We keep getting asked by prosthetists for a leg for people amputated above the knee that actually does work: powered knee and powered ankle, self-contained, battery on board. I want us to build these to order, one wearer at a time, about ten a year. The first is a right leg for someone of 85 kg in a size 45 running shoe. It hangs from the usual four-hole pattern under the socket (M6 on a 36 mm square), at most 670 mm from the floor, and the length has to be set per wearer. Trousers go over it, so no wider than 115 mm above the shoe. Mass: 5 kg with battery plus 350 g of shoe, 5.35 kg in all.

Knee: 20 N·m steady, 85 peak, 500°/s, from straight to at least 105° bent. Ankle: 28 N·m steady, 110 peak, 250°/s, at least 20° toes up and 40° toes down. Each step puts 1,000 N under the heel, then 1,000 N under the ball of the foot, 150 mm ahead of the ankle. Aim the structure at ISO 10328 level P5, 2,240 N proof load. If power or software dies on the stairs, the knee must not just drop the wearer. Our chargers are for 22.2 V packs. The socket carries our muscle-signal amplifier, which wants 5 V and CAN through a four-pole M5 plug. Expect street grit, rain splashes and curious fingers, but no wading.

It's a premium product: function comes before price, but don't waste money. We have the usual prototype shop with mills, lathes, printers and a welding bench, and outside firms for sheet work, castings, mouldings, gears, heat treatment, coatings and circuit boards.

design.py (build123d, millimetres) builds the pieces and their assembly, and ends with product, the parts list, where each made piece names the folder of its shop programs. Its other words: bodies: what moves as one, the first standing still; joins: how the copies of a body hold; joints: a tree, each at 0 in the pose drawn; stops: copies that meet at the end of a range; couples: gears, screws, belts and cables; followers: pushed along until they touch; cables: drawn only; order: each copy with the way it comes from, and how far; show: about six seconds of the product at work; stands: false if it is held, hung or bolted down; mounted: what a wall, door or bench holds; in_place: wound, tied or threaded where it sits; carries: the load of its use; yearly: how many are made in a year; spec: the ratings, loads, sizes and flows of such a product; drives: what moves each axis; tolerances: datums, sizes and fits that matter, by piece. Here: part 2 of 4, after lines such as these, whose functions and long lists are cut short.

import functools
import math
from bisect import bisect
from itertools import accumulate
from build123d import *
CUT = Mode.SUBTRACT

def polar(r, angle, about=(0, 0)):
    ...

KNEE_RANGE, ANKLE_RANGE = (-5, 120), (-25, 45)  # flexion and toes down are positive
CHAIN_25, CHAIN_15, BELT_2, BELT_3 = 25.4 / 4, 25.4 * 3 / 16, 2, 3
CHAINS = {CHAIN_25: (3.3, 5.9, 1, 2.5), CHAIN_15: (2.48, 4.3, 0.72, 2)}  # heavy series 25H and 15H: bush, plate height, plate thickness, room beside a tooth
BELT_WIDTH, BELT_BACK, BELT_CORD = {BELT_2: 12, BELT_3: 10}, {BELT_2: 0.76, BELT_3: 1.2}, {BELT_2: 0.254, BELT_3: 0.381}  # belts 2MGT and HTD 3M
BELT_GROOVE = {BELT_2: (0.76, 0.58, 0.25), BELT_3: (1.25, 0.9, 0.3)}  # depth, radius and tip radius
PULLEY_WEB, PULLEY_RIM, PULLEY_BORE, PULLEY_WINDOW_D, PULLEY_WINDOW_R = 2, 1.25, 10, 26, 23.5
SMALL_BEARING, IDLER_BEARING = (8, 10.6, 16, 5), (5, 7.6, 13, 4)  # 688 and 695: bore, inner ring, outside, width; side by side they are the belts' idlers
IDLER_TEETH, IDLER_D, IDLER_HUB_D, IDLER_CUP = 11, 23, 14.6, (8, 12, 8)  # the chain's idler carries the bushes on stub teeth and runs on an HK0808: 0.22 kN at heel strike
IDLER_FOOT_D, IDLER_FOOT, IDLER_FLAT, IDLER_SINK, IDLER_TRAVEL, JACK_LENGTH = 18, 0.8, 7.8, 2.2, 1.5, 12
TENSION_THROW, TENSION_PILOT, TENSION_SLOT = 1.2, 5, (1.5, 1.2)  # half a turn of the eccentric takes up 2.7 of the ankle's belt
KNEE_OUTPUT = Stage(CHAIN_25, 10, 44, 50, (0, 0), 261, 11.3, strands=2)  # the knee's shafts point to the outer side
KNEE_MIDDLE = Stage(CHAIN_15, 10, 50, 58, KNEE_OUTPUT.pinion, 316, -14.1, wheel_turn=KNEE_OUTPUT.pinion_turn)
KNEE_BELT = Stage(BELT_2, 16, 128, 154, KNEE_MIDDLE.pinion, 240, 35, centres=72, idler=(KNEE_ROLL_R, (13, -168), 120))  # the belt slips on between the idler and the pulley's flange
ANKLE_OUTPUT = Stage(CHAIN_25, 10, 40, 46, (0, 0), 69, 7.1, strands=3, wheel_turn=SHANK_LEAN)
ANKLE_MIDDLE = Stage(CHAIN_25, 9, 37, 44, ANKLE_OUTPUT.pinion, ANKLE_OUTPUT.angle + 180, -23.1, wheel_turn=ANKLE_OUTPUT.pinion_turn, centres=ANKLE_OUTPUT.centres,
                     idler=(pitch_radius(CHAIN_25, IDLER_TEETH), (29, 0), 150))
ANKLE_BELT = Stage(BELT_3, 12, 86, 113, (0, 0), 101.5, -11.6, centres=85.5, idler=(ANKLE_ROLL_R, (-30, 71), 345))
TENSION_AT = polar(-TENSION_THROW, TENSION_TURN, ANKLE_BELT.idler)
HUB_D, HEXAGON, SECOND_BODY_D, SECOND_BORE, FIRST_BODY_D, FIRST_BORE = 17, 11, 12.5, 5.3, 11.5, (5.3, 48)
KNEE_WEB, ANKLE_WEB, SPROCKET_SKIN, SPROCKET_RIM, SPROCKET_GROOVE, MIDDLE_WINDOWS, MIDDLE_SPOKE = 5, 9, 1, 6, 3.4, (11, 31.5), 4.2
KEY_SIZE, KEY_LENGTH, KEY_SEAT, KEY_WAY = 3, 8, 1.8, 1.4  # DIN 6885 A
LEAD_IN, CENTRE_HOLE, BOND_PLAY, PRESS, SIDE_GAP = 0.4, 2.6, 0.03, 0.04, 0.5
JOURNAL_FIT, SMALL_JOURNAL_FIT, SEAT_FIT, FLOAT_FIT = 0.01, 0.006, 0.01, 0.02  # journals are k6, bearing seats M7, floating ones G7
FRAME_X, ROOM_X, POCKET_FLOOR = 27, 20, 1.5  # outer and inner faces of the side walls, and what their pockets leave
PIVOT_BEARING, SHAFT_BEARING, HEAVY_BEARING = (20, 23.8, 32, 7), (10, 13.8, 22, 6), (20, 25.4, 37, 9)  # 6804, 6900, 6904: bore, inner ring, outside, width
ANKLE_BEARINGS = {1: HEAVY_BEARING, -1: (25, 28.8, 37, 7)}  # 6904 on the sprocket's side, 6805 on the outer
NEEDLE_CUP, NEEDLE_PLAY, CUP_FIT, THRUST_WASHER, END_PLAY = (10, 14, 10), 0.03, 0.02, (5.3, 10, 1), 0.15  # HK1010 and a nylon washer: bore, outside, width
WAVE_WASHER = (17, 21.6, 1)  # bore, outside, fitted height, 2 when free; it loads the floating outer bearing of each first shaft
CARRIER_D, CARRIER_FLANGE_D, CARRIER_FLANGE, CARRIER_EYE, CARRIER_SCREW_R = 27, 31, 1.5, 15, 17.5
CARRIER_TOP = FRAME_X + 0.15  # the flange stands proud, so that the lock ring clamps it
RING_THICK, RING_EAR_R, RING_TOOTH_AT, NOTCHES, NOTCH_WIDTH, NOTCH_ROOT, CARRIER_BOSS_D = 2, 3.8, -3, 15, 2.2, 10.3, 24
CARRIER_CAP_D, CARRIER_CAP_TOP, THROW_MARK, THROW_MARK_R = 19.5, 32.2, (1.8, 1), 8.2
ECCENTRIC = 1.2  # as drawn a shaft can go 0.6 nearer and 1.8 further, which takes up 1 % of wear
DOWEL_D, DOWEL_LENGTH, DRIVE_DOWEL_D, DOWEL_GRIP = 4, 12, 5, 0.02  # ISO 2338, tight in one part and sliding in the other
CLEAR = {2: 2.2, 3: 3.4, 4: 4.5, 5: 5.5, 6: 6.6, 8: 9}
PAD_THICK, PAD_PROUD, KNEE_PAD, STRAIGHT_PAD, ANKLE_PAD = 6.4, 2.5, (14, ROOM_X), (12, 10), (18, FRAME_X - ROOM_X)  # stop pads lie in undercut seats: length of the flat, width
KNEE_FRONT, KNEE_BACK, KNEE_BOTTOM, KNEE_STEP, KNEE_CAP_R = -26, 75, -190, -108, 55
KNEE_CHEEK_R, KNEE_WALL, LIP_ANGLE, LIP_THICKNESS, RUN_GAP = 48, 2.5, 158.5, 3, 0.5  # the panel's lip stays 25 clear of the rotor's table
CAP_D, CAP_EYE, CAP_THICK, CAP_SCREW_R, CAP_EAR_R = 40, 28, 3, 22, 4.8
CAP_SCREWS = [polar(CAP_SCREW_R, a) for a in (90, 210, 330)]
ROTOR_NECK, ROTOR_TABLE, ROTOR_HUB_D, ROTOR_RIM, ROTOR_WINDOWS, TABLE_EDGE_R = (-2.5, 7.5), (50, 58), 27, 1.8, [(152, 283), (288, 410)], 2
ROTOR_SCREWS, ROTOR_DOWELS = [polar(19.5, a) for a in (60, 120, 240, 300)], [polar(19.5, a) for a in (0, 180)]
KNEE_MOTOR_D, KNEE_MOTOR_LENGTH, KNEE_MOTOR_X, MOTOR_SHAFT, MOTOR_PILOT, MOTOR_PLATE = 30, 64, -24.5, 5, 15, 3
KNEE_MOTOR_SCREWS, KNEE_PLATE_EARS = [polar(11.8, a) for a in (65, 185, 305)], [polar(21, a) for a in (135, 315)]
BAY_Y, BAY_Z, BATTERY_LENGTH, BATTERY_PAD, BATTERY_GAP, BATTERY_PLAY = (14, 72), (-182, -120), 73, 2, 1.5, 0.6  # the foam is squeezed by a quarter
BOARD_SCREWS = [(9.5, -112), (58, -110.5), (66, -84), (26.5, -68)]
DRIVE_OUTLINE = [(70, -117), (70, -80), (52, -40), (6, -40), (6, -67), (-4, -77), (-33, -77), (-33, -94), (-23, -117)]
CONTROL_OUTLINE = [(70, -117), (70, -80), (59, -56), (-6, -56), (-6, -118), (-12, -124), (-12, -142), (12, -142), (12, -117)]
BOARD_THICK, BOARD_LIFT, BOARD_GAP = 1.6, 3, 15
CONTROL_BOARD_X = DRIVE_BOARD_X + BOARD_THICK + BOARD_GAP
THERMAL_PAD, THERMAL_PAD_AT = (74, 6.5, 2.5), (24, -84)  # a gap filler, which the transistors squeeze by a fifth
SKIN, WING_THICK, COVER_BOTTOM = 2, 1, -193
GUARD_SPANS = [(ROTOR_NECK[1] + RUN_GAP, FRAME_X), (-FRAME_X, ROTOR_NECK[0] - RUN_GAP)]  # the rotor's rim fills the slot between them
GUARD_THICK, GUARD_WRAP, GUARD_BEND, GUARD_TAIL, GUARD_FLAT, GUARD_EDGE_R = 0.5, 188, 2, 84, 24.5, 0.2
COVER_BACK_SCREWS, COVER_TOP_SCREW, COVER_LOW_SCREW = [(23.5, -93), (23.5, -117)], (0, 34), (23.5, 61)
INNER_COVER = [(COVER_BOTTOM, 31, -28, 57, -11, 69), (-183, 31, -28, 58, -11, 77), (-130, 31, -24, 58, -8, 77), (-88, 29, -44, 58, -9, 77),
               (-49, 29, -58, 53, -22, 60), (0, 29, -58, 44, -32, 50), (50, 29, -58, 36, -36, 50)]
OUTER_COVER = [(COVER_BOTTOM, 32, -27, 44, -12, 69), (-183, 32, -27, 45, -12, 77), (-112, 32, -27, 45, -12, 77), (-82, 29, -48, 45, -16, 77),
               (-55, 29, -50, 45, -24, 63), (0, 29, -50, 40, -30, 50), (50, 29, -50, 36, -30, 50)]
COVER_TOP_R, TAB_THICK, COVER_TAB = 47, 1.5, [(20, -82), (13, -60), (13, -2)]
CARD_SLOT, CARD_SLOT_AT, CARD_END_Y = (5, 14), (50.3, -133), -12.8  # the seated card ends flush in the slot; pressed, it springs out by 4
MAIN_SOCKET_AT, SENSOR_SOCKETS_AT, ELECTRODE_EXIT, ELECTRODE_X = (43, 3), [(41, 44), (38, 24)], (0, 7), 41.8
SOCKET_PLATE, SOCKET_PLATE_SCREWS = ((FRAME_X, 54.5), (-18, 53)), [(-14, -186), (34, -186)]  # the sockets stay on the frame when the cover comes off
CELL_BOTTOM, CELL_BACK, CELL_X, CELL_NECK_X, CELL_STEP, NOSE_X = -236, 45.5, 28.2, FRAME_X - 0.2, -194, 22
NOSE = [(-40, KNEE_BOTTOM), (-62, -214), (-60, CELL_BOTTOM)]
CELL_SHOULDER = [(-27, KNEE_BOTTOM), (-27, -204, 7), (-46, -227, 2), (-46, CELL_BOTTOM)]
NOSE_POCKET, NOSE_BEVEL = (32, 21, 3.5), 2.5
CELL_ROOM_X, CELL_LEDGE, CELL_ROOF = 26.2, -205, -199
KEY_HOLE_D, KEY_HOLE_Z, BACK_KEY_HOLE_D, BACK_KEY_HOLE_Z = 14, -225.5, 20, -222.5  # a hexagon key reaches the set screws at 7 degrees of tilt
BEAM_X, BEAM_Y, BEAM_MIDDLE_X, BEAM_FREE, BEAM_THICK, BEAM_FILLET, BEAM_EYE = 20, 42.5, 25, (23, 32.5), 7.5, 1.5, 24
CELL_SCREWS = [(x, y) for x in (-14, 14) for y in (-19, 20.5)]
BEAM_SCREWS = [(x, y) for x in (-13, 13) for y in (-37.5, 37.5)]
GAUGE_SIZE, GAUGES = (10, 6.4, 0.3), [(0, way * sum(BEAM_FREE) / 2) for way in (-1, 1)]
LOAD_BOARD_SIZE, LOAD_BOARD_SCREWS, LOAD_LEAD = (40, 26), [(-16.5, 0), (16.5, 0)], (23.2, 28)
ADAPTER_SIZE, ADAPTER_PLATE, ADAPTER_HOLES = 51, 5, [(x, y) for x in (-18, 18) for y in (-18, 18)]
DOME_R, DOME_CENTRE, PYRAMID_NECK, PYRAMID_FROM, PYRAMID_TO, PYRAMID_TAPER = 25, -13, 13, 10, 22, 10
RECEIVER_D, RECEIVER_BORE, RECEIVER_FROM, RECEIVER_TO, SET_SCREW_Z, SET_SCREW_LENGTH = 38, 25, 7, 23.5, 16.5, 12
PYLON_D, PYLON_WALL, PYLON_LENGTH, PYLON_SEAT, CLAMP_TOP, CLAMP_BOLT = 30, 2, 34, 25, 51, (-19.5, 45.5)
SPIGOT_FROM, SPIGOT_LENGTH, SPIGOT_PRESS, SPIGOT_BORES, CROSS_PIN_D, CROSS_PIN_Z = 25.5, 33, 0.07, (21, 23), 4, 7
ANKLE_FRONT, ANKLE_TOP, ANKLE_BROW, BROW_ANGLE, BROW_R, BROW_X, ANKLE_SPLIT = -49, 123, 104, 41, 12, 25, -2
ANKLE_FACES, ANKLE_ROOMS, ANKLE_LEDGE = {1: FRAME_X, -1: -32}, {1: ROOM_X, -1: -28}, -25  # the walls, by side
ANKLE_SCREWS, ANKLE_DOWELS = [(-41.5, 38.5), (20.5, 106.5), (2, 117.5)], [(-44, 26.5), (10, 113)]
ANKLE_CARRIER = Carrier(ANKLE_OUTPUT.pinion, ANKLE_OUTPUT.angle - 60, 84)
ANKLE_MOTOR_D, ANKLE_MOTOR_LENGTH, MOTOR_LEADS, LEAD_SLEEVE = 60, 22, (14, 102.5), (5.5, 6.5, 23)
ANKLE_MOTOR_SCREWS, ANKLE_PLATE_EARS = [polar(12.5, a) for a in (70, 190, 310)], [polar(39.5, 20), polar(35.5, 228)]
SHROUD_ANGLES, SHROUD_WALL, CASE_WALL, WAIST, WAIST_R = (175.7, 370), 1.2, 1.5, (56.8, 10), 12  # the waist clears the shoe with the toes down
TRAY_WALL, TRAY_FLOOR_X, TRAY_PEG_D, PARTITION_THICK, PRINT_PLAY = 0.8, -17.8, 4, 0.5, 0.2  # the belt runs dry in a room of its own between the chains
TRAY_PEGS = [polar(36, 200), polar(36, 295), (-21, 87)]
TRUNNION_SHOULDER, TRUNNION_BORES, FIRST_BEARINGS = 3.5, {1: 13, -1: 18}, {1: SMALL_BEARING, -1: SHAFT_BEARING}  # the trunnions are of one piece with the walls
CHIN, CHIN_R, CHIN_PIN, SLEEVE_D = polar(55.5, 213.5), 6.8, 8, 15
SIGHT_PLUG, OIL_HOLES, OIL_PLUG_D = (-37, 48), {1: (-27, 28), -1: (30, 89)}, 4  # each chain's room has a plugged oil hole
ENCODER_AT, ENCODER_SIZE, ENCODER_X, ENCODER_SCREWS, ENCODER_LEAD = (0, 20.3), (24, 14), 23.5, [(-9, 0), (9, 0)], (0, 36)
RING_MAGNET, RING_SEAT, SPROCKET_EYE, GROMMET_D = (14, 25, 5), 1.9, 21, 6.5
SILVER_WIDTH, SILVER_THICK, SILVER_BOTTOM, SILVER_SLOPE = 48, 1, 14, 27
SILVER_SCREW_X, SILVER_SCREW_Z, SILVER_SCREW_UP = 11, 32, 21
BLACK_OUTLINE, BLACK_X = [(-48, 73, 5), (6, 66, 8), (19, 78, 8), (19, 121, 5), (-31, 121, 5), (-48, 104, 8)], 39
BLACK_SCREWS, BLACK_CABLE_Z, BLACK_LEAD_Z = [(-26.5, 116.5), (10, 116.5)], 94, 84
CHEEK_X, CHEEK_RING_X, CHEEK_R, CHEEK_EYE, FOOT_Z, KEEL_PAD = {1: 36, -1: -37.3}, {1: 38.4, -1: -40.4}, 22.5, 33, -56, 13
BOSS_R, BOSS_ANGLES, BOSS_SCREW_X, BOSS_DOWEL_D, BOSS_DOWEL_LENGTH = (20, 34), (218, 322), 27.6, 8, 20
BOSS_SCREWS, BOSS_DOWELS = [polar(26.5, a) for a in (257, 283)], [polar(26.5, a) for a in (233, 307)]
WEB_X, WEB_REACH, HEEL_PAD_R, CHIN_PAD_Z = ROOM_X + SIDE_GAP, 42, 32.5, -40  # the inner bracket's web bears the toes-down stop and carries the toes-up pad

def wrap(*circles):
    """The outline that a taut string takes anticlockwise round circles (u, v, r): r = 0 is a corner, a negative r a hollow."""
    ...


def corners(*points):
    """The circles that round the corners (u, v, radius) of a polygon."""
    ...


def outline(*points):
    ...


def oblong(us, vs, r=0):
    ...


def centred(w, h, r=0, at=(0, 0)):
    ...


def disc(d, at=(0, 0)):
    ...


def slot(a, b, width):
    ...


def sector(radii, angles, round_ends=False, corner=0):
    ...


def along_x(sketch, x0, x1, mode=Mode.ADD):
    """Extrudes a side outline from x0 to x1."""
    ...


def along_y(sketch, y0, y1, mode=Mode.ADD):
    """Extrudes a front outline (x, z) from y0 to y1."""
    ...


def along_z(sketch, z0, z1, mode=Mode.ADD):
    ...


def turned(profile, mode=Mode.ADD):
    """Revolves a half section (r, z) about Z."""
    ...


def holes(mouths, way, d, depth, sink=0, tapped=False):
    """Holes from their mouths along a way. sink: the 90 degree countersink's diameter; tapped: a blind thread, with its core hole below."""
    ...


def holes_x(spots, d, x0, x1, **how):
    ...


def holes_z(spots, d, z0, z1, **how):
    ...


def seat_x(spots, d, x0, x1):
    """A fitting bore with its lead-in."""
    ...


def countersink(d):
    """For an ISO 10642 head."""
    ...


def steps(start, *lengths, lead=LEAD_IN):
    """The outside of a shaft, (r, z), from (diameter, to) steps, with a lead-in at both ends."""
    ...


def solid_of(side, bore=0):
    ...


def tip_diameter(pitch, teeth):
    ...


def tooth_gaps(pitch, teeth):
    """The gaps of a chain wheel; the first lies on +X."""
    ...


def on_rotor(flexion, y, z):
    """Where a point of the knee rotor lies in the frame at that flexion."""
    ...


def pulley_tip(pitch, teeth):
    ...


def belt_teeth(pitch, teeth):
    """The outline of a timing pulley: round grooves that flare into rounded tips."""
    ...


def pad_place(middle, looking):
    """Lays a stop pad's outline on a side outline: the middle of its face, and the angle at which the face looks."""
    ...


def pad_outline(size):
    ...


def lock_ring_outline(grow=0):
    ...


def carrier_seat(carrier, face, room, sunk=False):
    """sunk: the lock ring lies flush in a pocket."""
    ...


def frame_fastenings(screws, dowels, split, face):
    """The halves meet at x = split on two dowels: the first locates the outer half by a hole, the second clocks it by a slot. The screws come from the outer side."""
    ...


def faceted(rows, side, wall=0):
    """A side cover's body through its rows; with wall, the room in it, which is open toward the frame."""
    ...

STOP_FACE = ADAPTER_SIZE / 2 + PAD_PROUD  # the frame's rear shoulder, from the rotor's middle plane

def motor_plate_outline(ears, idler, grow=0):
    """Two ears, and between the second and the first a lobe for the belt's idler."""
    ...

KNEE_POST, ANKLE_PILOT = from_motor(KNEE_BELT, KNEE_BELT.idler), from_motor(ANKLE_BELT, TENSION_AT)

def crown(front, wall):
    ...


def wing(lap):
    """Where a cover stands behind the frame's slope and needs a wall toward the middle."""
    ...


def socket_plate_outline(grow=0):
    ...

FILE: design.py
def make_socket_plate():
    """Carries the three sockets and closes the inner cover's floor"""
    with BuildPart() as plate:
        along_z(socket_plate_outline(), COVER_BOTTOM, COVER_BOTTOM + SKIN)
        along_x(oblong(SOCKET_PLATE[1], (COVER_BOTTOM, BAY_Z[0] - 0.3)), FRAME_X, FRAME_X + SKIN)
        for y in (15, SOCKET_PLATE[1][1] - 1.5):
            along_y(outline((FRAME_X, COVER_BOTTOM), (50, COVER_BOTTOM), (50, COVER_BOTTOM + SKIN), (FRAME_X + SKIN, BAY_Z[0] - 0.3), (FRAME_X, BAY_Z[0] - 0.3)), y, y + 1.5)
        holes_z([MAIN_SOCKET_AT], 16.3, COVER_BOTTOM, COVER_BOTTOM + SKIN)
        holes_z(SENSOR_SOCKETS_AT, 8.3, COVER_BOTTOM, COVER_BOTTOM + SKIN)
        holes_x(SOCKET_PLATE_SCREWS, CLEAR[3], FRAME_X, FRAME_X + SKIN)
    return plate.part


def side_cover(rows, side):
    rim, lip, front = side * FRAME_X, side * (FRAME_X + SKIN), -KNEE_CAP_R - SKIN - TAB_THICK - 0.2 if side > 0 else 1 - KNEE_CAP_R
    with BuildPart() as room:
        add(faceted(rows, side, SKIN))
        along_x(crown(front, SKIN), 0, side * 70, Mode.INTERSECT)
        if side < 0:
            along_x(wing(1), 0, rim - WING_THICK, CUT)
        along_x(disc(10, COVER_TOP_SCREW), 0, side * 70, CUT)
    with BuildPart() as cover:
        add(faceted(rows, side))
        along_x(crown(front, 0), 0, side * 70, Mode.INTERSECT)
        if side > 0:
            # the tab that laps round the front panel
            along_x(outline((front, COVER_TAB[0][1]), (-38, -88), (-38, COVER_TAB[-1][1]), (front, COVER_TAB[-1][1])), rim, lip - 0.2)
            along_y(outline(*COVER_TAB, (rim, COVER_TAB[-1][1]), (rim, COVER_TAB[0][1])), front, front + TAB_THICK)
        add(room.part, mode=CUT)
        along_x(oblong((KNEE_BACK, KNEE_BACK + SKIN), (rows[1][0], -88)), side * 0.2, rim)
        holes([(side * x, KNEE_BACK, z) for x, z in COVER_BACK_SCREWS], (0, 1, 0), CLEAR[3], SKIN)
        low = (side * COVER_LOW_SCREW[0], COVER_LOW_SCREW[1])
        along_z(centred(12, 12, 2, low), COVER_BOTTOM, KNEE_BOTTOM)
        holes_z([low], CLEAR[3], COVER_BOTTOM, KNEE_BOTTOM)
        holes_z([low], 6.6, COVER_BOTTOM, KNEE_BOTTOM - SKIN)
        holes_x([COVER_TOP_SCREW], CLEAR[3], rim, lip)
        holes_x([COVER_TOP_SCREW], 6.6, lip, side * 70)
        if side > 0:
            along_y(centred(*CARD_SLOT, 1.5, CARD_SLOT_AT), -30, -5, CUT)
            along_y(centred(2 * BOARD_THICK + 0.6, 20, 0, (CONTROL_BOARD_X, CARD_SLOT_AT[1])), CARD_END_Y - 0.2, -5, CUT)  # room inside for the board's edge
            along_z(socket_plate_outline(0.3), COVER_BOTTOM, COVER_BOTTOM + SKIN, CUT)
            # seat of the electrode lead's bush
            along_x(disc(GROMMET_D + 6, ELECTRODE_EXIT), ELECTRODE_X - 3, ELECTRODE_X)
            holes_x([ELECTRODE_EXIT], GROMMET_D, lip, ELECTRODE_X)
            holes_x([ELECTRODE_EXIT], GROMMET_D + 3, ELECTRODE_X, 70)
    return cover.part


def make_inner_cover():
    return side_cover(INNER_COVER, 1)


def make_outer_cover():
    return side_cover(OUTER_COVER, -1)


def make_wing_plate():
    """Closes the inner cover's wing under the drive board"""
    with BuildPart() as plate:
        add(faceted(INNER_COVER, 1, SKIN + 0.3))
        along_x(crown(-KNEE_CAP_R, SKIN + 0.3) & wing(4), FRAME_X, FRAME_X + WING_THICK, Mode.INTERSECT)
    return plate.part


def chain_guard(span, tail):
    """A hoop on the cheek's rim that reaches in to the rotor's rim. It ends at the flexion pad, or with a tail on the frame's slope"""
    t, r = GUARD_THICK, KNEE_CHEEK_R
    with BuildPart() as hoop:
        along_x(sector((r, r + t), (90, 90 + GUARD_WRAP)), *span)
        if tail:
            along_x(outline((0, r), (STOP_FACE, r, GUARD_BEND + t), (STOP_FACE, GUARD_TAIL), (STOP_FACE - t, GUARD_TAIL), (STOP_FACE - t, r + t, GUARD_BEND), (0, r + t)), *span)
        else:
            along_x(oblong((0, GUARD_FLAT), (r, r + t)), *span)
        ends = [face for face in hoop.faces() if abs(face.area - t * (span[1] - span[0])) < 0.01]
        fillet({edge for face in [*hoop.faces().filter_by(Axis.X), *ends] for edge in face.edges()}, GUARD_EDGE_R)
    return hoop.part


def make_chain_guard_inner():
    return chain_guard(GUARD_SPANS[0], tail=True)


def make_chain_guard_outer():
    return chain_guard(GUARD_SPANS[1], tail=False)


def make_battery_pad():
    with BuildPart() as pad:
        along_z(centred(48, 52, 4), 0, BATTERY_PAD)
    return pad.part


def make_thermal_pad():
    with BuildPart() as pad:
        along_z(centred(*THERMAL_PAD[:2], 1), 0, THERMAL_PAD[2])
    return pad.part


# ======== Boards

def board(shape, screws, d, thick=BOARD_THICK):
    with BuildPart() as bare:
        along_z(shape, 0, thick)
        holes_z(screws, d, 0, thick)
    return bare.part


def make_drive_board():
    return board(outline(*[(*p, 2) for p in DRIVE_OUTLINE]), BOARD_SCREWS, 3.2)


def make_control_board():
    return board(outline(*[(*p, 2) for p in CONTROL_OUTLINE]), BOARD_SCREWS, 3.2)


def make_knee_encoder_board():
    return board(disc(2 * CAP_SCREW_R + 8), CAP_SCREWS, 3.2)


def make_ankle_encoder_board():
    return board(centred(*ENCODER_SIZE, 3), ENCODER_SCREWS, 2.2, 1)


def make_load_board():
    return board(centred(*LOAD_BOARD_SIZE, 2), LOAD_BOARD_SCREWS, 2.2)


# ======== Gearing

CARRIER = [*steps(ROOM_X, (CARRIER_D - FLOAT_FIT, FRAME_X - CARRIER_FLANGE), (CARRIER_FLANGE_D, CARRIER_TOP))[:-2], (CARRIER_FLANGE_D / 2, CARRIER_TOP)]
CUP_END, RING_TOP = ROOM_X + NEEDLE_CUP[2], CARRIER_TOP + RING_THICK
FIRST_SHOULDERS = {1: ROOM_X - RING_THICK, -1: ROOM_X - RING_THICK - WAVE_WASHER[2]}  # of the knee's first shaft, by side: its inner bearing is bonded in, its outer one floats


def carrier_body(top):
    """The notches also take a hook spanner. Counted from the dot, both carriers of a shaft are locked in the same one."""
    turned(solid_of([*CARRIER, (CARRIER_BOSS_D / 2, CARRIER_TOP), (CARRIER_BOSS_D / 2, RING_TOP)]))
    if top > RING_TOP:
        along_z(disc(CARRIER_CAP_D), RING_TOP, top)
    for k in range(NOTCHES):
        along_z(slot(*(polar(r, 360 * k / NOTCHES) for r in (NOTCH_ROOT + NOTCH_WIDTH / 2, CARRIER_BOSS_D)), NOTCH_WIDTH), CARRIER_TOP, RING_TOP, CUT)
    holes_z([(THROW_MARK_R, 0)], THROW_MARK[0], top, top - THROW_MARK[1])


def make_eccentric_carrier():
    floor = ROOM_X + SHAFT_BEARING[3]
    with BuildPart() as carrier:
        carrier_body(RING_TOP)
        holes_z([(-ECCENTRIC, 0)], SHAFT_BEARING[2] + BOND_PLAY, ROOM_X, floor, sink=SHAFT_BEARING[2] + 0.6)
        holes_z([(-ECCENTRIC, 0)], CARRIER_EYE, floor, RING_TOP)
    return carrier.part


def make_needle_carrier():
    with BuildPart() as carrier:
        carrier_body(CARRIER_CAP_TOP)
        holes_z([(-ECCENTRIC, 0)], NEEDLE_CUP[1] - CUP_FIT, ROOM_X, CUP_END, sink=NEEDLE_CUP[1] + 0.6)
        holes_z([(-ECCENTRIC, 0)], THRUST_WASHER[1] + 0.3, CUP_END, CUP_END + THRUST_WASHER[2])
    return carrier.part


def make_lock_ring():
    tooth = slot(*(polar(r, RING_TOOTH_AT) for r in (NOTCH_ROOT + NOTCH_WIDTH / 2 + 0.1, CARRIER_BOSS_D)), NOTCH_WIDTH - 0.2)
    with BuildPart() as lock:
        along_z(lock_ring_outline(), 0, RING_THICK)
        along_z(disc(CARRIER_BOSS_D + 0.4) - tooth, 0, RING_THICK, CUT)
        holes_z([(side * CARRIER_SCREW_R, 0) for side in (-1, 1)], 3.2, 0, RING_THICK)
    return lock.part


ANKLE_SHIFT = ANKLE_FACES[-1] + FRAME_X  # the ankle's outer carrier stands so much further out than the others
KNEE_HUB, ANKLE_HUB = (SIDE_GAP - ROOM_X, KNEE_MIDDLE.span[1]), (ANKLE_MIDDLE.span[0], TRAY_FLOOR_X - TRAY_WALL - SIDE_GAP)
NEEDLE_JOURNAL, JOURNAL_LENGTH = NEEDLE_CUP[0] - NEEDLE_PLAY, SIDE_GAP + NEEDLE_CUP[2] - END_PLAY


def second_shaft_side(stage, hub, stock=0):
    """The needles run on the case-hardened journals."""
    journal, shoulder = NEEDLE_JOURNAL + stock, ROOM_X - SIDE_GAP
    return steps(hub[0] - JOURNAL_LENGTH, (journal, hub[0]), (SECOND_BODY_D, stage.span[0]), (tip_diameter(stage.pitch, stage.small), stage.span[1]), (SECOND_BODY_D, shoulder),
                 (journal, shoulder + JOURNAL_LENGTH), lead=LEAD_IN + stock / 2)


def knee_first_shaft_side(stock=0):
    journal, pinion, pulley = SHAFT_BEARING[0] + JOURNAL_FIT + stock, KNEE_MIDDLE.span, KNEE_BELT.span
    return steps(-FIRST_SHOULDERS[1] - SHAFT_BEARING[3], (journal, -FIRST_SHOULDERS[1]), (FIRST_BODY_D, pinion[0]), (tip_diameter(KNEE_MIDDLE.pitch, KNEE_MIDDLE.small), pinion[1]),
                 (FIRST_BODY_D, FIRST_SHOULDERS[-1]), (journal, pulley[0]), (PULLEY_BORE + (stock or -BOND_PLAY), pulley[1]), lead=LEAD_IN + stock / 2)


def ankle_first_shaft_side(stock=0):
    wall, pinion, pulley = ANKLE_ROOMS[-1], ANKLE_MIDDLE.span, ANKLE_BELT.span
    return steps(wall - SHAFT_BEARING[3], (SHAFT_BEARING[0] + JOURNAL_FIT + stock, wall), (FIRST_BODY_D, pinion[0]), (tip_diameter(ANKLE_MIDDLE.pitch, ANKLE_MIDDLE.small), pinion[1]), (FIRST_BODY_D, pulley[0]),
                 (PULLEY_BORE + (stock or -BOND_PLAY), pulley[1]), (9.5, ROOM_X), (SMALL_BEARING[0] + SMALL_JOURNAL_FIT + stock, ROOM_X + SMALL_BEARING[3]), lead=LEAD_IN + stock / 2)


def reliefs(stage):
    """The grooves that let the chain's plates down beside a pinion: the largest hub of ISO 606, and their spans."""
    _, height, _, room = CHAINS[stage.pitch]
    hub = stage.pitch / math.tan(math.pi / stage.small) - 1.04 * height - 0.76
    return round(hub - 0.1, 1), [(stage.span[0] - room, stage.span[0]), (stage.span[1], stage.span[1] + room)]


def hexagon(flats):
    return outline(*(polar(flats / math.sqrt(3), 60 * k) for k in range(6)))


def second_shaft(stage, hub):
    with BuildPart() as shaft:
        turned(solid_of(second_shaft_side(stage, hub), SECOND_BORE))
        for groove in stage.grooves:
            along_z(disc(30) - disc(SECOND_BODY_D), *groove, CUT)
        along_z(tooth_gaps(stage.pitch, stage.small), *stage.span, CUT)
        along_z(disc(30) - hexagon(HEXAGON - 0.06), *hub, CUT)
    return shaft.part


def make_knee_second_shaft():
    return second_shaft(KNEE_OUTPUT, KNEE_HUB)


def make_ankle_second_shaft():
    return second_shaft(ANKLE_OUTPUT, ANKLE_HUB)


def key_outline(middle=0):
    half = (KEY_LENGTH - KEY_SIZE) / 2
    return slot((0, middle - half), (0, middle + half), KEY_SIZE)


def first_shaft(side, stage, belt_stage, bore=None):
    hub, grooves = reliefs(stage)
    with BuildPart() as shaft:
        turned(solid_of(side))
        turned([(0, end := side[-1][1]), (CENTRE_HOLE * math.tan(math.pi / 6), end), (0, end - CENTRE_HOLE)], CUT)
        if bore:
            holes_z([(0, 0)], bore[0], side[0][1], side[0][1] + bore[1])
        for groove in grooves:
            along_z(disc(30) - disc(hub), *groove, CUT)
        along_z(tooth_gaps(stage.pitch, stage.small), *stage.span, CUT)
        along_x(key_outline(belt_stage.x), PULLEY_BORE / 2 - KEY_SEAT, PULLEY_BORE, CUT)
    return shaft.part


def make_knee_first_shaft():
    return first_shaft(knee_first_shaft_side(), KNEE_MIDDLE, KNEE_BELT, FIRST_BORE)


def make_ankle_first_shaft():
    return first_shaft(ankle_first_shaft_side(), ANKLE_MIDDLE, ANKLE_BELT)


def middle_sprocket_side(stage, hub):
    """The flat face is z = 0."""
    tip = tip_diameter(stage.pitch, stage.large)
    return [(tip / 2, 0), *steps(0, (tip, stage.width), (HUB_D, round(hub[1] - hub[0], 2)))[2:]]


def window(radii, angles, spoke, r=3.5):
    """An opening between two spokes, with round corners."""
    inner, outer, (a, b) = radii[0] + r, radii[1] - r, angles
    aside = lambda radius: math.degrees(math.asin((spoke / 2 + r) / radius))
    ends = [polar(outer, a + aside(outer)), polar(outer, b - aside(outer))]
    roots = [polar(inner, b - aside(inner)), polar(inner, a + aside(inner))] if 2 * aside(inner) < b - a - 2 else [polar(inner, (a + b) / 2)]
    return wrap(*[(*p, r) for p in (*ends, *roots)]) + sector((outer - r / 2, radii[1]), (a + aside(outer), b - aside(outer)))


def middle_sprocket(stage, hub):
    with BuildPart() as wheel:
        turned(solid_of(middle_sprocket_side(stage, hub)))
        along_z(tooth_gaps(stage.pitch, stage.large), 0, stage.width, CUT)
        along_z(hexagon(HEXAGON), 0, hub[1] - hub[0], CUT)
        for a in range(0, 360, 60):
            along_z(window(MIDDLE_WINDOWS, (a, a + 60), MIDDLE_SPOKE), 0, stage.width, CUT)
    return wheel.part


def make_knee_middle_sprocket():
    return middle_sprocket(KNEE_MIDDLE, KNEE_HUB)


def make_ankle_middle_sprocket():
    return middle_sprocket(ANKLE_MIDDLE, ANKLE_HUB)


def output_sprocket_sizes(stage):
    """Diameters of the tips, of the grooves between the rows and of the dish; the width; the grooves from the seat face."""
    low, high = stage.span
    return (tip_diameter(stage.pitch, stage.large), round(2 * (stage.R - SPROCKET_GROOVE)), round(2 * (stage.R - SPROCKET_RIM)), round(high - low, 2),
            [(round(a - low, 2), round(b - low, 2)) for a, b in stage.grooves])


def output_sprocket(stage, web, screws, screw_d, dowels, dowel_d):
    tip, groove_d, dish, width, grooves = output_sprocket_sizes(stage)
    along_z(disc(tip), 0, width)
    for groove in grooves:
        along_z(disc(tip + 1) - disc(groove_d), *groove, CUT)
    holes_z([(0, 0)], dish, width, web)
    holes_z([(u, -v) for u, v in screws], screw_d, 0, web)
    holes_z([(u, -v) for u, v in dowels], dowel_d, 0, web, sink=dowel_d + 2 * LEAD_IN)
    along_z(tooth_gaps(stage.pitch, stage.large), 0, width, CUT)


def make_knee_output_sprocket():
    with BuildPart() as wheel:
        output_sprocket(KNEE_OUTPUT, KNEE_WEB, ROTOR_SCREWS, CLEAR[5], ROTOR_DOWELS, DRIVE_DOWEL_D)
        holes_z([(0, 0)], ROTOR_HUB_D, 0, KNEE_WEB, sink=ROTOR_HUB_D + 2 * LEAD_IN)
        for a in range(0, 360, 60):
            along_z(window((26.5, 37.5), (a, a + 60), 8), 0, KNEE_WEB, CUT)
    return wheel.part


def make_ankle_output_sprocket():
    """Its dowels are tight in it and in the bracket; the ring magnet is centred in its seat face, which is whole and shuts the chain cover's window."""
    with BuildPart() as wheel:
        output_sprocket(ANKLE_OUTPUT, ANKLE_WEB, BOSS_SCREWS, 5, BOSS_DOWELS, BOSS_DOWEL_D - DOWEL_GRIP)
        holes_z([(0, 0)], SPROCKET_EYE, 0, ANKLE_WEB)
        holes_z([(0, 0)], RING_MAGNET[1] + 0.1, 0, RING_SEAT)
        for a in range(150, 390, 60):
            along_z(window((16.5, 33.5), (a, a + 60), 5), SPROCKET_SKIN, ANKLE_WEB, CUT)
    return wheel.part


IDLER_PLACE = Pos(*ANKLE_MIDDLE.idler) * Rot(0, 0, ANKLE_MIDDLE.idler_way)  # its X points into the chain
IDLER_JOURNAL, IDLER_FOOT_TOP = IDLER_CUP[0] - NEEDLE_PLAY, ANKLE_ROOMS[-1] + IDLER_FOOT

IDLER_ROLLER = steps(ANKLE_MIDDLE.x - IDLER_CUP[2] / 2, (IDLER_HUB_D, ANKLE_MIDDLE.span[0]), (IDLER_D, ANKLE_MIDDLE.span[1]), (IDLER_HUB_D, ANKLE_MIDDLE.x + IDLER_CUP[2] / 2), lead=0.3)


def idler_stud_side(stock=0):
    return [(IDLER_FOOT_D / 2, ANKLE_ROOMS[-1]), *steps(ANKLE_ROOMS[-1], (IDLER_FOOT_D, IDLER_FOOT_TOP), (IDLER_JOURNAL + stock, IDLER_ROLLER[-1][1]), lead=0.3 + stock / 2)[2:]]


def make_idler_stud():
    """Its foot covers the slot in the wall; the flat slides along a ledge, which keeps it from turning, and a jack screw pushes the rim."""
    with BuildPart() as stud:
        turned(solid_of(idler_stud_side(), 4))
        along_z(oblong((-IDLER_FOOT_D, IDLER_FOOT_D), (IDLER_FLAT, IDLER_FOOT_D)), ANKLE_ROOMS[-1], IDLER_FOOT_TOP, CUT)
    return stud.part


def make_idler_roller():
    with BuildPart() as roller:
        turned(solid_of(IDLER_ROLLER))
        holes_z([(0, 0)], IDLER_CUP[1] - CUP_FIT, IDLER_ROLLER[-1][1], IDLER_ROLLER[0][1], sink=IDLER_CUP[1] + 0.6)
        along_z(tooth_gaps(CHAIN_25, IDLER_TEETH), *ANKLE_MIDDLE.span, CUT)
    return roller.part


PLATE_X = ANKLE_SPLIT - MOTOR_PLATE
ROLL_SPAN = (ANKLE_BELT.x - SMALL_BEARING[3], ANKLE_BELT.x + SMALL_BEARING[3])
TENSION_STEM = steps(ANKLE_FACES[-1] - 4.5, (5, ANKLE_FACES[-1] + 1.5), (3.9, ANKLE_ROOMS[-1]), (SMALL_BEARING[0], ROLL_SPAN[0]))[:-2] + [(SMALL_BEARING[0] / 2, ROLL_SPAN[0])]
TENSION_TIP = [(TENSION_PILOT / 2 - 0.02, ROLL_SPAN[1]), *steps(ROLL_SPAN[1], (TENSION_PILOT - 0.04, ANKLE_SPLIT - 0.3))[2:]]


def make_belt_eccentric():
    """Carries the ankle belt's idler between the motor plate and the outer wall. With the case shut it is turned by its slot
    to 0.12 N m, which gives 90 N a strand, and its nut is tightened."""
    end = TENSION_STEM[0][1]
    with BuildPart() as stud:
        turned(solid_of(TENSION_STEM))
        along_z(disc(SMALL_BEARING[0] - BOND_PLAY, (TENSION_THROW, 0)), *ROLL_SPAN)
        turned(solid_of(TENSION_TIP))
        along_z(centred(8, TENSION_SLOT[0]), end, end + TENSION_SLOT[1], CUT)
    return stud.part


def pulley_body(stage, rim):
    """A key and a hook reach the knee's carrier through the windows."""
    along_z(rim, 0, stage.width)
    along_z(disc(round(2 * (pulley_tip(stage.pitch, stage.large) - BELT_GROOVE[stage.pitch][0] - PULLEY_RIM))) - disc(HUB_D), PULLEY_WEB, stage.width, CUT)
    holes_z([polar(PULLEY_WINDOW_R, 45 + 90 * k) for k in range(4)], PULLEY_WINDOW_D, 0, PULLEY_WEB)
    holes_z([(0, 0)], PULLEY_BORE, stage.width, 0, sink=PULLEY_BORE + 2 * LEAD_IN)


def pulley_blank(stage, diameter):
    with BuildPart() as blank:
        pulley_body(stage, disc(diameter))
    return blank.part


def large_pulley(stage):
    with BuildPart() as pulley:
        pulley_body(stage, belt_teeth(stage.pitch, stage.large))
        along_z(oblong((0, PULLEY_BORE / 2 + KEY_WAY), (-KEY_SIZE / 2, KEY_SIZE / 2)), 0, stage.width, CUT)
    return pulley.part


def make_large_pulley():
    return large_pulley(KNEE_BELT)


def make_ankle_pulley():
    return large_pulley(ANKLE_BELT)


def motor_plate(shape, screws):
    """The motor bears on z = 0; thermal paste lies under it and under the plate."""
    along_z(shape, -MOTOR_PLATE, 0)
    holes_z([(0, 0)], MOTOR_PILOT, -MOTOR_PLATE, 0)
    holes_z(screws, CLEAR[3], -MOTOR_PLATE, 0, sink=countersink(3))


POST_SPAN = [-KNEE_BELT.x - KNEE_MOTOR_X + way * BELT_WIDTH[BELT_2] / 2 for way in (1, -1)]


def make_knee_motor_plate():
    """The slots lie along the belt; the post carries the idler that wraps it round the motor's pulley."""
    with BuildPart() as plate:
        motor_plate(motor_plate_outline(KNEE_PLATE_EARS, KNEE_POST), KNEE_MOTOR_SCREWS)
        for ear in KNEE_PLATE_EARS:
            along_z(slot(polar(0.7, KNEE_BELT.angle, ear), polar(-0.7, KNEE_BELT.angle, ear), CLEAR[3]), -MOTOR_PLATE, 0, CUT)
        along_z(disc(IDLER_BEARING[1] - 0.6, KNEE_POST), -MOTOR_PLATE, POST_SPAN[0])
        along_z(disc(IDLER_BEARING[0] - BOND_PLAY, KNEE_POST), *POST_SPAN)
        chamfer(plate.faces().sort_by(Axis.Z)[0].edges(), LEAD_IN)
    return plate.part


def make_ankle_motor_plate():
    with BuildPart() as plate:
        motor_plate(motor_plate_outline(ANKLE_PLATE_EARS, ANKLE_PILOT), ANKLE_MOTOR_SCREWS)
        holes_z(ANKLE_PLATE_EARS, CLEAR[3], -MOTOR_PLATE, 0)
        holes_z([ANKLE_PILOT], TENSION_PILOT + 0.1, -MOTOR_PLATE, 0)
    return plate.part


# ======== Load cell and pylon

NOSE_SLOPE = math.degrees(math.atan2(NOSE[0][1] - NOSE[1][1], NOSE[0][0] - NOSE[1][0]))
NOSE_FACE = Pos(0, *((a + b) / 2 for a, b in zip(*NOSE[:2]))) * Rot(NOSE_SLOPE, 0, 0)
CELL_TOP_POCKET = centred(16, 64, 6.5, (0, 9))
CELL_PYRAMID = Pos(0, 0, CELL_LEDGE - BEAM_THICK) * Rot(180, 0, 0)


def set_screw_places(out=SET_SCREW_LENGTH):
    """Square to the pyramid's four faces, so far out from them."""
    half = PYRAMID_NECK / 2 + (SET_SCREW_Z - PYRAMID_FROM) * math.tan(math.radians(PYRAMID_TAPER))
    return [Rot(0, 0, a) * Pos(half, 0, SET_SCREW_Z) * Rot(0, 90 + PYRAMID_TAPER, 0) * Pos(0, 0, out) for a in (0, 90, 180, 270)]


def nose_outline():
    """The nose's slope and front, run on past the top and the bottom."""
    top, low = ([2 * a - b for a, b in zip(end, NOSE[1])] for end in NOSE[::2])
    return outline(top, (*NOSE[1], 4), low, (0, low[1]), (0, top[1]))


def load_cell_block():
    back = [(CELL_BACK, CELL_BOTTOM, 2), (CELL_BACK, KNEE_BOTTOM)]
    with BuildPart() as block:
        along_x(nose_outline(), -NOSE_X, NOSE_X)
        chamfer(block.faces().filter_by(Plane.YZ).edges(), NOSE_BEVEL)
        along_x(oblong((-80, 0), (CELL_BOTTOM, KNEE_BOTTOM)), -NOSE_X, NOSE_X, Mode.INTERSECT)
        along_x(outline(*back, *CELL_SHOULDER), -CELL_X, CELL_X)
        for side in (-1, 1):
            along_x(oblong((-80, 80), (CELL_STEP, KNEE_BOTTOM)), side * CELL_NECK_X, side * CELL_X, CUT)
    return block.part


def make_load_cell_body():
    block, wide, narrow = load_cell_block(), (-CELL_ROOM_X, CELL_ROOM_X), (-BEAM_X - 0.3, BEAM_X + 0.3)
    with BuildPart() as cell:
        add(block)
        extrude(NOSE_FACE * centred(*NOSE_POCKET[:2], 3.5), -NOSE_POCKET[2], mode=CUT)
        for reach, front, floor, top in ((BEAM_Y + 0.5, CELL_ROOM_X, CELL_BOTTOM, CELL_LEDGE), (BEAM_FREE[1], CELL_ROOM_X - 1.2, CELL_LEDGE, CELL_ROOF)):
            along_z(oblong(wide, (-front, reach), 6.5) + oblong(narrow, (-reach, 0), 6.5), floor, top, CUT)
        along_z(oblong((-19, 19), (-57, -20), 6.5), CELL_BOTTOM, -215.5, CUT)  # room for the key at the front set screw
        along_z(CELL_TOP_POCKET, KNEE_BOTTOM, CELL_ROOF + SKIN, CUT)
        holes_z(CELL_SCREWS, CLEAR[5], CELL_ROOF, KNEE_BOTTOM)
        holes_z(BEAM_SCREWS, 5, CELL_LEDGE, CELL_LEDGE + 10, tapped=True)
        holes_x([(0, KEY_HOLE_Z)], KEY_HOLE_D, -CELL_X, CELL_X)
        holes([(0, CELL_BACK, BACK_KEY_HOLE_Z)], (0, -1, 0), BACK_KEY_HOLE_D, 5)
    return cell.part


def beam_blank():
    """The top is z = 0."""
    corner = [(BEAM_MIDDLE_X, BEAM_FREE[0] - 4, 4), (BEAM_X, BEAM_FREE[0] + 1, 6.5), (BEAM_X, BEAM_Y, 6.5)]
    half = [*[(x, -y, r) for x, y, r in corner[::-1]], *corner]
    with BuildPart() as blank:
        along_z(outline(*half, *[(-x, -y, r) for x, y, r in half]), -BEAM_THICK, 0)
        holes_z([(0, 0)], BEAM_EYE, 0, -BEAM_THICK)
        holes_z(ADAPTER_HOLES, 6, 0, -BEAM_THICK)
        holes_z(BEAM_SCREWS, CLEAR[5], 0, -BEAM_THICK)
        holes_z(LOAD_BOARD_SCREWS, 2, 0, -BEAM_THICK)
    return blank.part


def make_load_cell_beam():
    """Two gauged leaves between the bolted ends and the middle block that carries the pyramid."""
    blank = beam_blank()
    with BuildPart() as beam:
        add(blank)
        for _, y in GAUGES:
            for z in (1, -BEAM_THICK - 1):
                along_x(centred(BEAM_FREE[1] - BEAM_FREE[0], 2 * BEAM_FILLET + 2, BEAM_FILLET, (y, z)), -30, 30, CUT)
    return beam.part


def make_pylon():
    with BuildPart() as tube:
        with BuildSketch():
            Circle(PYLON_D / 2)
            Circle(PYLON_D / 2 - PYLON_WALL, mode=CUT)
        extrude(amount=PYLON_LENGTH)
        holes_z([(0, 0)], PYLON_D - 2 * PYLON_WALL, PYLON_LENGTH, 0, sink=PYLON_D - 2 * PYLON_WALL + 2 * LEAD_IN)
        holes_x([(0, CROSS_PIN_Z)], CROSS_PIN_D, -PYLON_D, PYLON_D)
    return tube.part


# ======== Ankle module

BROW = (ANKLE_FRONT, ANKLE_BROW)
BROW_TOP = polar((ANKLE_TOP - ANKLE_BROW) / math.sin(math.radians(BROW_ANGLE)), BROW_ANGLE, BROW)
ANKLE_HEAD = corners((ADAPTER_SIZE / 2, ANKLE_TOP), BROW_TOP, (*BROW, BROW_R), (ANKLE_FRONT, SILVER_BOTTOM))
WHEEL_ROOM_R, PINION_ROOM_R = (r + ECCENTRIC + 3.5 for r in (ANKLE_MIDDLE.R, ANKLE_OUTPUT.r))
CHAIN_ROOM_R = ANKLE_OUTPUT.R + 3.6
CASE_R = CHAIN_ROOM_R + SHROUD_WALL
PULLEY_ROOM_R = CASE_R - CASE_WALL
JACK_X, JACK_WAY = ANKLE_ROOMS[-1] - 0.1, (0, *polar(1, ANKLE_MIDDLE.idler_way))


def ankle_case():
    return wrap(*ANKLE_HEAD, (0, 0, CASE_R), (*WAIST, -WAIST_R), (*ANKLE_CARRIER.centre, WHEEL_ROOM_R + CASE_WALL), (ADAPTER_SIZE / 2 + 8, 107, -8))


def brow_line(inset=0):
    """The module's front and brow; it runs on past the top, and curves away above the chin."""
    middle = ANKLE_HEAD[2]
    return wrap(polar(45, BROW_ANGLE, polar(BROW_R - inset, BROW_ANGLE + 90, middle)), (*middle[:2], BROW_R - inset), (ANKLE_FRONT - 20, 0, -20 - inset), (-80, -20 - inset), (-80, -60), (80, -60))


def brow_bevel(side):
    """What the chamfer beside the silver cover takes away."""
    wide = abs(ANKLE_FACES[side]) - BROW_X
    rims = [Plane.YZ.offset(side * (BROW_X + inset)) * brow_line(inset).outer_wire() for inset in (-1, wide + 1)]
    return Solid.extrude(Plane.YZ.offset(side * (BROW_X - 0.5)) * oblong((-60, -10), (-50, 130)), (side * (wide + 1), 0, 0)) - Solid.make_loft(rims, ruled=True)


def silver_screws(lift=0):
    """Mouths and inward ways of the four screws of the silver cover."""
    up = polar(lift, BROW_ANGLE + 90, polar(SILVER_SCREW_UP, BROW_ANGLE, BROW))
    return [((x, *at), (0, *polar(1, way))) for x in (-SILVER_SCREW_X, SILVER_SCREW_X) for at, way in (((ANKLE_FRONT - lift, SILVER_SCREW_Z), 0), (up, BROW_ANGLE - 90))]


def on_idler(along, aside=0):
    """A point so far toward the chain from the idler, and so far toward its ledge."""
    return polar(aside, ANKLE_MIDDLE.idler_way + 90, polar(along, ANKLE_MIDDLE.idler_way, ANKLE_MIDDLE.idler))


def idler_slot(width):
    return slot(on_idler(-IDLER_TRAVEL), on_idler(IDLER_TRAVEL), width)


def ankle_edge_holes(side):
    """Tapped holes in the edges of a frame half: mouth, way, thread, depth, blind."""
    return [*[(mouth, way, 3, 8.5 if side > 0 else 5, side < 0 or mouth[2] < ANKLE_BROW) for mouth, way in silver_screws() if mouth[0] * side > 0],
            *[((x, y, ANKLE_TOP), (0, 0, -1), 6, 8.6 if y > 0 else 10.6, y > 0) for x, y in ADAPTER_HOLES if x * side > 0],
            *[((JACK_X, *on_idler(-IDLER_FOOT_D / 2 - 15)), JACK_WAY, 3, 15 + IDLER_TRAVEL, True)] * (side < 0)]


def ankle_stop(end, r, back=0):
    """A point r out on the face that the bracket's boss meets at that end of the range, or so far behind it."""
    angle = BOSS_ANGLES[end] + ANKLE_RANGE[end]
    return polar(back, angle + (90 if end else -90), polar(r, angle))


def toes_up(y, z):
    """Where a point of the foot lies in the frame at the toes-up stop."""
    return on_rotor(-ANKLE_RANGE[0], y, z)


HEEL_PAD = pad_place(ankle_stop(1, HEEL_PAD_R), BOSS_ANGLES[1] + ANKLE_RANGE[1] - 90)
CHIN_PAD = pad_place((on_rotor(ANKLE_RANGE[0], *CHIN)[0] + CHIN_R, CHIN_PAD_Z), 180)


def trunnion_side(side):
    """Along |x|."""
    (bore, _, _, width), face = ANKLE_BEARINGS[side], abs(ANKLE_FACES[side])
    return steps(face - 1, (bore + TRUNNION_SHOULDER, face + SIDE_GAP), (bore + JOURNAL_FIT, face + SIDE_GAP + width))


def ankle_wall_features(side):
    face, room, (_, _, seat, width) = ANKLE_FACES[side], ANKLE_ROOMS[side], FIRST_BEARINGS[side]
    revolve(Face(Wire.make_polygon([(side * x, r, 0) for r, x in solid_of(trunnion_side(side))])), Axis.X)
    holes_x([(0, 0)], TRUNNION_BORES[side], room, CHEEK_RING_X[side])
    if side > 0:
        seat_x([(0, 0)], seat - SEAT_FIT, room, room + width)
    else:
        seat_x([(0, 0)], seat + FLOAT_FIT, room, room - width - WAVE_WASHER[2])
    seat_x([CHIN], CHIN_PIN - DOWEL_GRIP * (side > 0), side * FRAME_X, side * ROOM_X)
    carrier_seat(ANKLE_CARRIER, face, room)
    holes_x([OIL_HOLES[side]], OIL_PLUG_D, face, room)
    frame_fastenings(ANKLE_SCREWS, ANKLE_DOWELS, ANKLE_SPLIT, face)
    for mouth, way, d, depth, blind in ankle_edge_holes(side):
        holes([mouth], way, d, depth, tapped=blind)


def make_ankle_frame_outer():
    motor, shaft, face, room, lid = ANKLE_BELT.pinion, ANKLE_CARRIER.centre, ANKLE_FACES[-1], ANKLE_ROOMS[-1], PLATE_X - PARTITION_THICK
    waist, ledge, behind, r = (*WAIST, -WAIST_R - CASE_WALL), IDLER_FLAT + 0.1, -IDLER_FOOT_D / 2 - IDLER_TRAVEL, 3.2
    with BuildPart() as frame:
        along_x(ankle_case(), face, ANKLE_SPLIT)
        along_x(wrap((ANKLE_FRONT, SILVER_BOTTOM), (ANKLE_FRONT - 20, -10, -20), (*CHIN, CHIN_R), (*polar(CASE_R + 7.1, 230), -7), (0, 0, CASE_R), (0, 50)), -FRAME_X, -ROOM_X)
        add(brow_bevel(-1), mode=CUT)
        along_x(wrap((0, 0, PULLEY_ROOM_R), waist, (*shaft, WHEEL_ROOM_R), (*ANKLE_SCREWS[1], -5.5), (*motor, 29.8), (-40.3, 54, 6.5), (*ANKLE_SCREWS[0], -4.8)), ANKLE_LEDGE, ANKLE_SPLIT, CUT)
        # the middle chain lies deeper, beside a ledge that guides its idler
        along_x(wrap((0, 0, 13.5), (*on_idler(4.5, ledge + 2), -2), (*on_idler(behind + r, ledge - r), r), waist, (*shaft, WHEEL_ROOM_R),
                     (*motor, 26.8), (-37.5, 54, 6.5), (*ANKLE_SCREWS[0], -4.8), (-34, 14, 6.5)), room, ANKLE_LEDGE, CUT)
        # room for the motor's plate, for the edge of the output chain and for its cover
        along_x(Pos(*motor) * motor_plate_outline(ANKLE_PLATE_EARS, ANKLE_PILOT, 0.5), PLATE_X - 2.5, ANKLE_SPLIT, CUT)
        along_x(wrap((0, 0, CHAIN_ROOM_R), (*shaft, PINION_ROOM_R)) + sector((30, 60), SHROUD_ANGLES), lid, ANKLE_SPLIT, CUT)
        # the wall is thinned where it carries little
        along_x(wrap((*motor, 24.3), (-36, 54, 5.5), (*ANKLE_SCREWS[0], -6), (-32.5, 14, 6.5), (-23, 12, 6.5), (-5, 28, 6.5)) - disc(12, TENSION_AT), room, face + POCKET_FLOOR, CUT)
        along_x(sector((19, 41), (190, 310), corner=6.5), ANKLE_LEDGE, face + POCKET_FLOOR, CUT)
        along_x(Pos(*shaft) * sector((19.5, 41), (-75, 62), corner=6.5), room, face + POCKET_FLOOR, CUT)
        holes_x([TENSION_AT], 5.1, face, room)
        # the idler's screw lies below the face, which the foot's bracket sweeps
        along_x(idler_slot(CLEAR[4]), face, room, CUT)
        along_x(idler_slot(8.5), face, face + IDLER_SINK, CUT)
        ankle_wall_features(-1)
    return frame.part


def make_ankle_frame_inner():
    motor, shaft, r = ANKLE_BELT.pinion, ANKLE_CARRIER.centre, 3.2
    hollow = lambda end, out: (*ankle_stop(end, out, PAD_PROUD - r), -r)
    heel, arm = ankle_stop(1, CHAIN_ROOM_R + 2.5, PAD_PROUD), CHIN_PAD.position.X - PAD_THICK / 2
    with BuildPart() as frame:
        along_x(wrap(*ANKLE_HEAD[:3], (ANKLE_FRONT - 20, -10, -20), (*CHIN, CHIN_R), toes_up(arm, -28.5), hollow(0, 32.5), hollow(0, 19.3), (0, 0, 16), hollow(1, 19.3),
                     heel, (*shaft, 19), (ADAPTER_SIZE / 2 + 8, 101, -8)), ANKLE_SPLIT, FRAME_X)
        add(brow_bevel(1), mode=CUT)
        # the lid of the middle sprocket's room
        along_x(ankle_case() & oblong((20, 70), (heel[1], 110)), ANKLE_SPLIT, ANKLE_SPLIT + 1.5)
        along_x(wrap((*shaft, PINION_ROOM_R), (0, 0, CHAIN_ROOM_R), (ANKLE_FRONT + 2, 6, -2.5), (-60, 3.5), (-60, -60), (CHAIN_ROOM_R, -60), (0, 0, CHAIN_ROOM_R)), ANKLE_SPLIT, ROOM_X, CUT)
        # the motor's base lies in its bore on thermal paste
        holes_x([motor], ANKLE_MOTOR_D + 0.1, ANKLE_SPLIT, FRAME_X - SKIN)
        # the motor's leads leave at its fixed base, and a wall keeps them off its bell
        holes_x([MOTOR_LEADS], LEAD_SLEEVE[1], ANKLE_SPLIT, FRAME_X)
        along_x(slot(motor, MOTOR_LEADS, 7), ANKLE_SPLIT, ANKLE_SPLIT + 5, CUT)
        along_x(wrap((-31, 22, 5), (0, 0, 20), (31.5, 62, 5), (22, 87, 5), (-26, 70, 5), (-40.4, 57.4, -4.2), (-39.5, 48, 4.5), (*ANKLE_SCREWS[0], -4.6)), ANKLE_SPLIT, ROOM_X, CUT)
        along_x(outline((-43, 2, 4.5), (-21, 8, 4.5), (-17, 21, 4.5), (-36, 21, 4.5)), ROOM_X, FRAME_X - SKIN, CUT)
        along_x(outline((-34, 34, 4.5), (-10, 30, 4.5), (-10, 49, 4.5), (-26, 50, 4.5)), ROOM_X, FRAME_X - SKIN, CUT)
        holes_x([SIGHT_PLUG], 8, FRAME_X, ROOM_X)
        holes_x([(motor[0] + u, motor[1] + v) for u, v in ANKLE_PLATE_EARS], 3, ANKLE_SPLIT, ANKLE_SPLIT + 6, tapped=True)
        along_x(oblong((-5.5, 5.5), (ENCODER_AT[1] - 1, ENCODER_LEAD[1] + 4), r), ROOM_X, ENCODER_X, CUT)  # for the encoder's socket and plug
        holes_x([ENCODER_LEAD], GROMMET_D, ENCODER_X, FRAME_X)
        holes_x([(ENCODER_AT[0] + u, ENCODER_AT[1] + v) for u, v in ENCODER_SCREWS], 2, ROOM_X, ROOM_X + 4, tapped=True)
        holes_x(BLACK_SCREWS, 3, FRAME_X, FRAME_X - 5.5, tapped=True)
        along_x(HEEL_PAD * pad_outline(ANKLE_PAD), ROOM_X, FRAME_X, CUT)
        ankle_wall_features(1)
    return frame.part


def make_chain_cover():
    """Shuts the output chain in from below and from the inner side. The lips round the window for the bracket's boss
    run close to the sprocket's face, and the gap is packed with grease"""
    (start, end), side, lip = SHROUD_ANGLES, ROOM_X - TRAY_WALL, SHROUD_WALL
    (r, R), (a, b) = (BOSS_R[0] - SIDE_GAP, BOSS_R[1] + SIDE_GAP), (boss + turn for boss, turn in zip(BOSS_ANGLES, ANKLE_RANGE))
    with BuildPart() as cover:
        along_x(sector((CHAIN_ROOM_R, CASE_R), SHROUD_ANGLES), PLATE_X, ROOM_X)
        along_x(sector((R, CASE_R), SHROUD_ANGLES) + sector((RING_MAGNET[1] / 2 + 1.5, CHAIN_ROOM_R - PRINT_PLAY), (start, end + 15)), side, ROOM_X)
        along_x(sector((r - lip, R + lip), (a - 5, b + 5)), ANKLE_OUTPUT.span[1] + 2 * PRINT_PLAY, side)
        along_x(sector((r, R), (a - 2, b + 2)), 0, ROOM_X, CUT)
    return cover.part


def belt_room(inset=0):
    """Round the ankle's belt, its idler and the second shaft."""
    return wrap((0, 0, PULLEY_ROOM_R - PRINT_PLAY - inset), (*ANKLE_CARRIER.centre, 10.5 - inset), (*ANKLE_BELT.pinion, 10 - inset), (*TENSION_AT, 11.5 - inset), (*ANKLE_SCREWS[0], -4.8 - PRINT_PLAY - inset))


def make_belt_tray():
    """Its floor parts the belt from the middle chain. Its pegs stand on the outer wall, so shutting the case presses its rim on the partition"""
    back = TRAY_FLOOR_X - TRAY_WALL
    with BuildPart() as tray:
        along_x(belt_room(), back, PLATE_X - PARTITION_THICK)
        along_x(belt_room(TRAY_WALL), TRAY_FLOOR_X, PLATE_X, CUT)
        for at in TRAY_PEGS:
            along_x(disc(TRAY_PEG_D, at), ANKLE_FACES[-1] + POCKET_FLOOR, back)
        for at, d in (((0, 0), FIRST_BODY_D), (ANKLE_CARRIER.centre, SECOND_BODY_D + 2 * ECCENTRIC), (TENSION_AT, SMALL_BEARING[0])):
            holes_x([at], d + 0.8, back, TRAY_FLOOR_X)
    return tray.part


def make_belt_partition():
    """Parts the belt from the output chain; it lies on the motor plate and on the chain cover's edge"""
    with BuildPart() as sheet:
        along_z(belt_room() + sector((30, CASE_R), (SHROUD_ANGLES[0] + 0.3, SHROUD_ANGLES[1] - 0.3)), 0, PARTITION_THICK)
        for at, d in (((0, 0), PULLEY_BORE), (ANKLE_CARRIER.centre, SECOND_BODY_D + 2 * ECCENTRIC), (TENSION_AT, TENSION_PILOT), (ANKLE_BELT.pinion, MOTOR_PILOT - 1)):
            holes_z([at], d + 0.8, 0, PARTITION_THICK)
    return sheet.part


def make_silver_cover():
    t, end = SILVER_THICK, polar(SILVER_SLOPE, BROW_ANGLE, BROW)
    knee = (ANKLE_FRONT - t, ANKLE_BROW + t * math.tan(math.radians(90 - BROW_ANGLE) / 2))
    with BuildPart() as cover:
        along_x(outline((ANKLE_FRONT, SILVER_BOTTOM), (*BROW, BROW_R), end, polar(t, BROW_ANGLE + 90, end), (*knee, BROW_R + t), (ANKLE_FRONT - t, SILVER_BOTTOM)), -SILVER_WIDTH / 2, SILVER_WIDTH / 2)
        for mouth, way in silver_screws(t):
            holes([mouth], way, CLEAR[3] + 0.2, t)
    return cover.part


MAIN_CABLE_D, LEAD_D, CABLE_GRIP = 8, 3, 0.92  # the housing squeezes both against the frame
BLACK_CABLE_X, BLACK_LEAD_X = (FRAME_X + CABLE_GRIP * d / 2 for d in (MAIN_CABLE_D, LEAD_D))


def make_black_housing():
    with BuildPart() as housing:
        along_x(outline(*BLACK_OUTLINE), FRAME_X, BLACK_X)
        fillet(housing.faces().sort_by(Axis.X)[-1].edges(), 3)
        along_x(wrap(*[(u, v, r - SKIN) for u, v, r in corners(*BLACK_OUTLINE)]), FRAME_X, BLACK_X - SKIN, CUT)
        for at in BLACK_SCREWS:
            along_x(disc(9, at), FRAME_X, BLACK_X - SKIN)
        holes_x(BLACK_SCREWS, CLEAR[3], FRAME_X, BLACK_X)
        holes_x(BLACK_SCREWS, 6.2, FRAME_X + SKIN, BLACK_X)
        for d, z in ((MAIN_CABLE_D, BLACK_CABLE_Z), (LEAD_D, BLACK_LEAD_Z)):
            along_y(centred(2 * CABLE_GRIP * d, d + 0.4, d / 2, (FRAME_X, z)), 13, 25, CUT)
        along_x(centred(4, 12, 0, (ENCODER_LEAD[0], 68)), FRAME_X, FRAME_X + 3.5, CUT)
    return housing.part
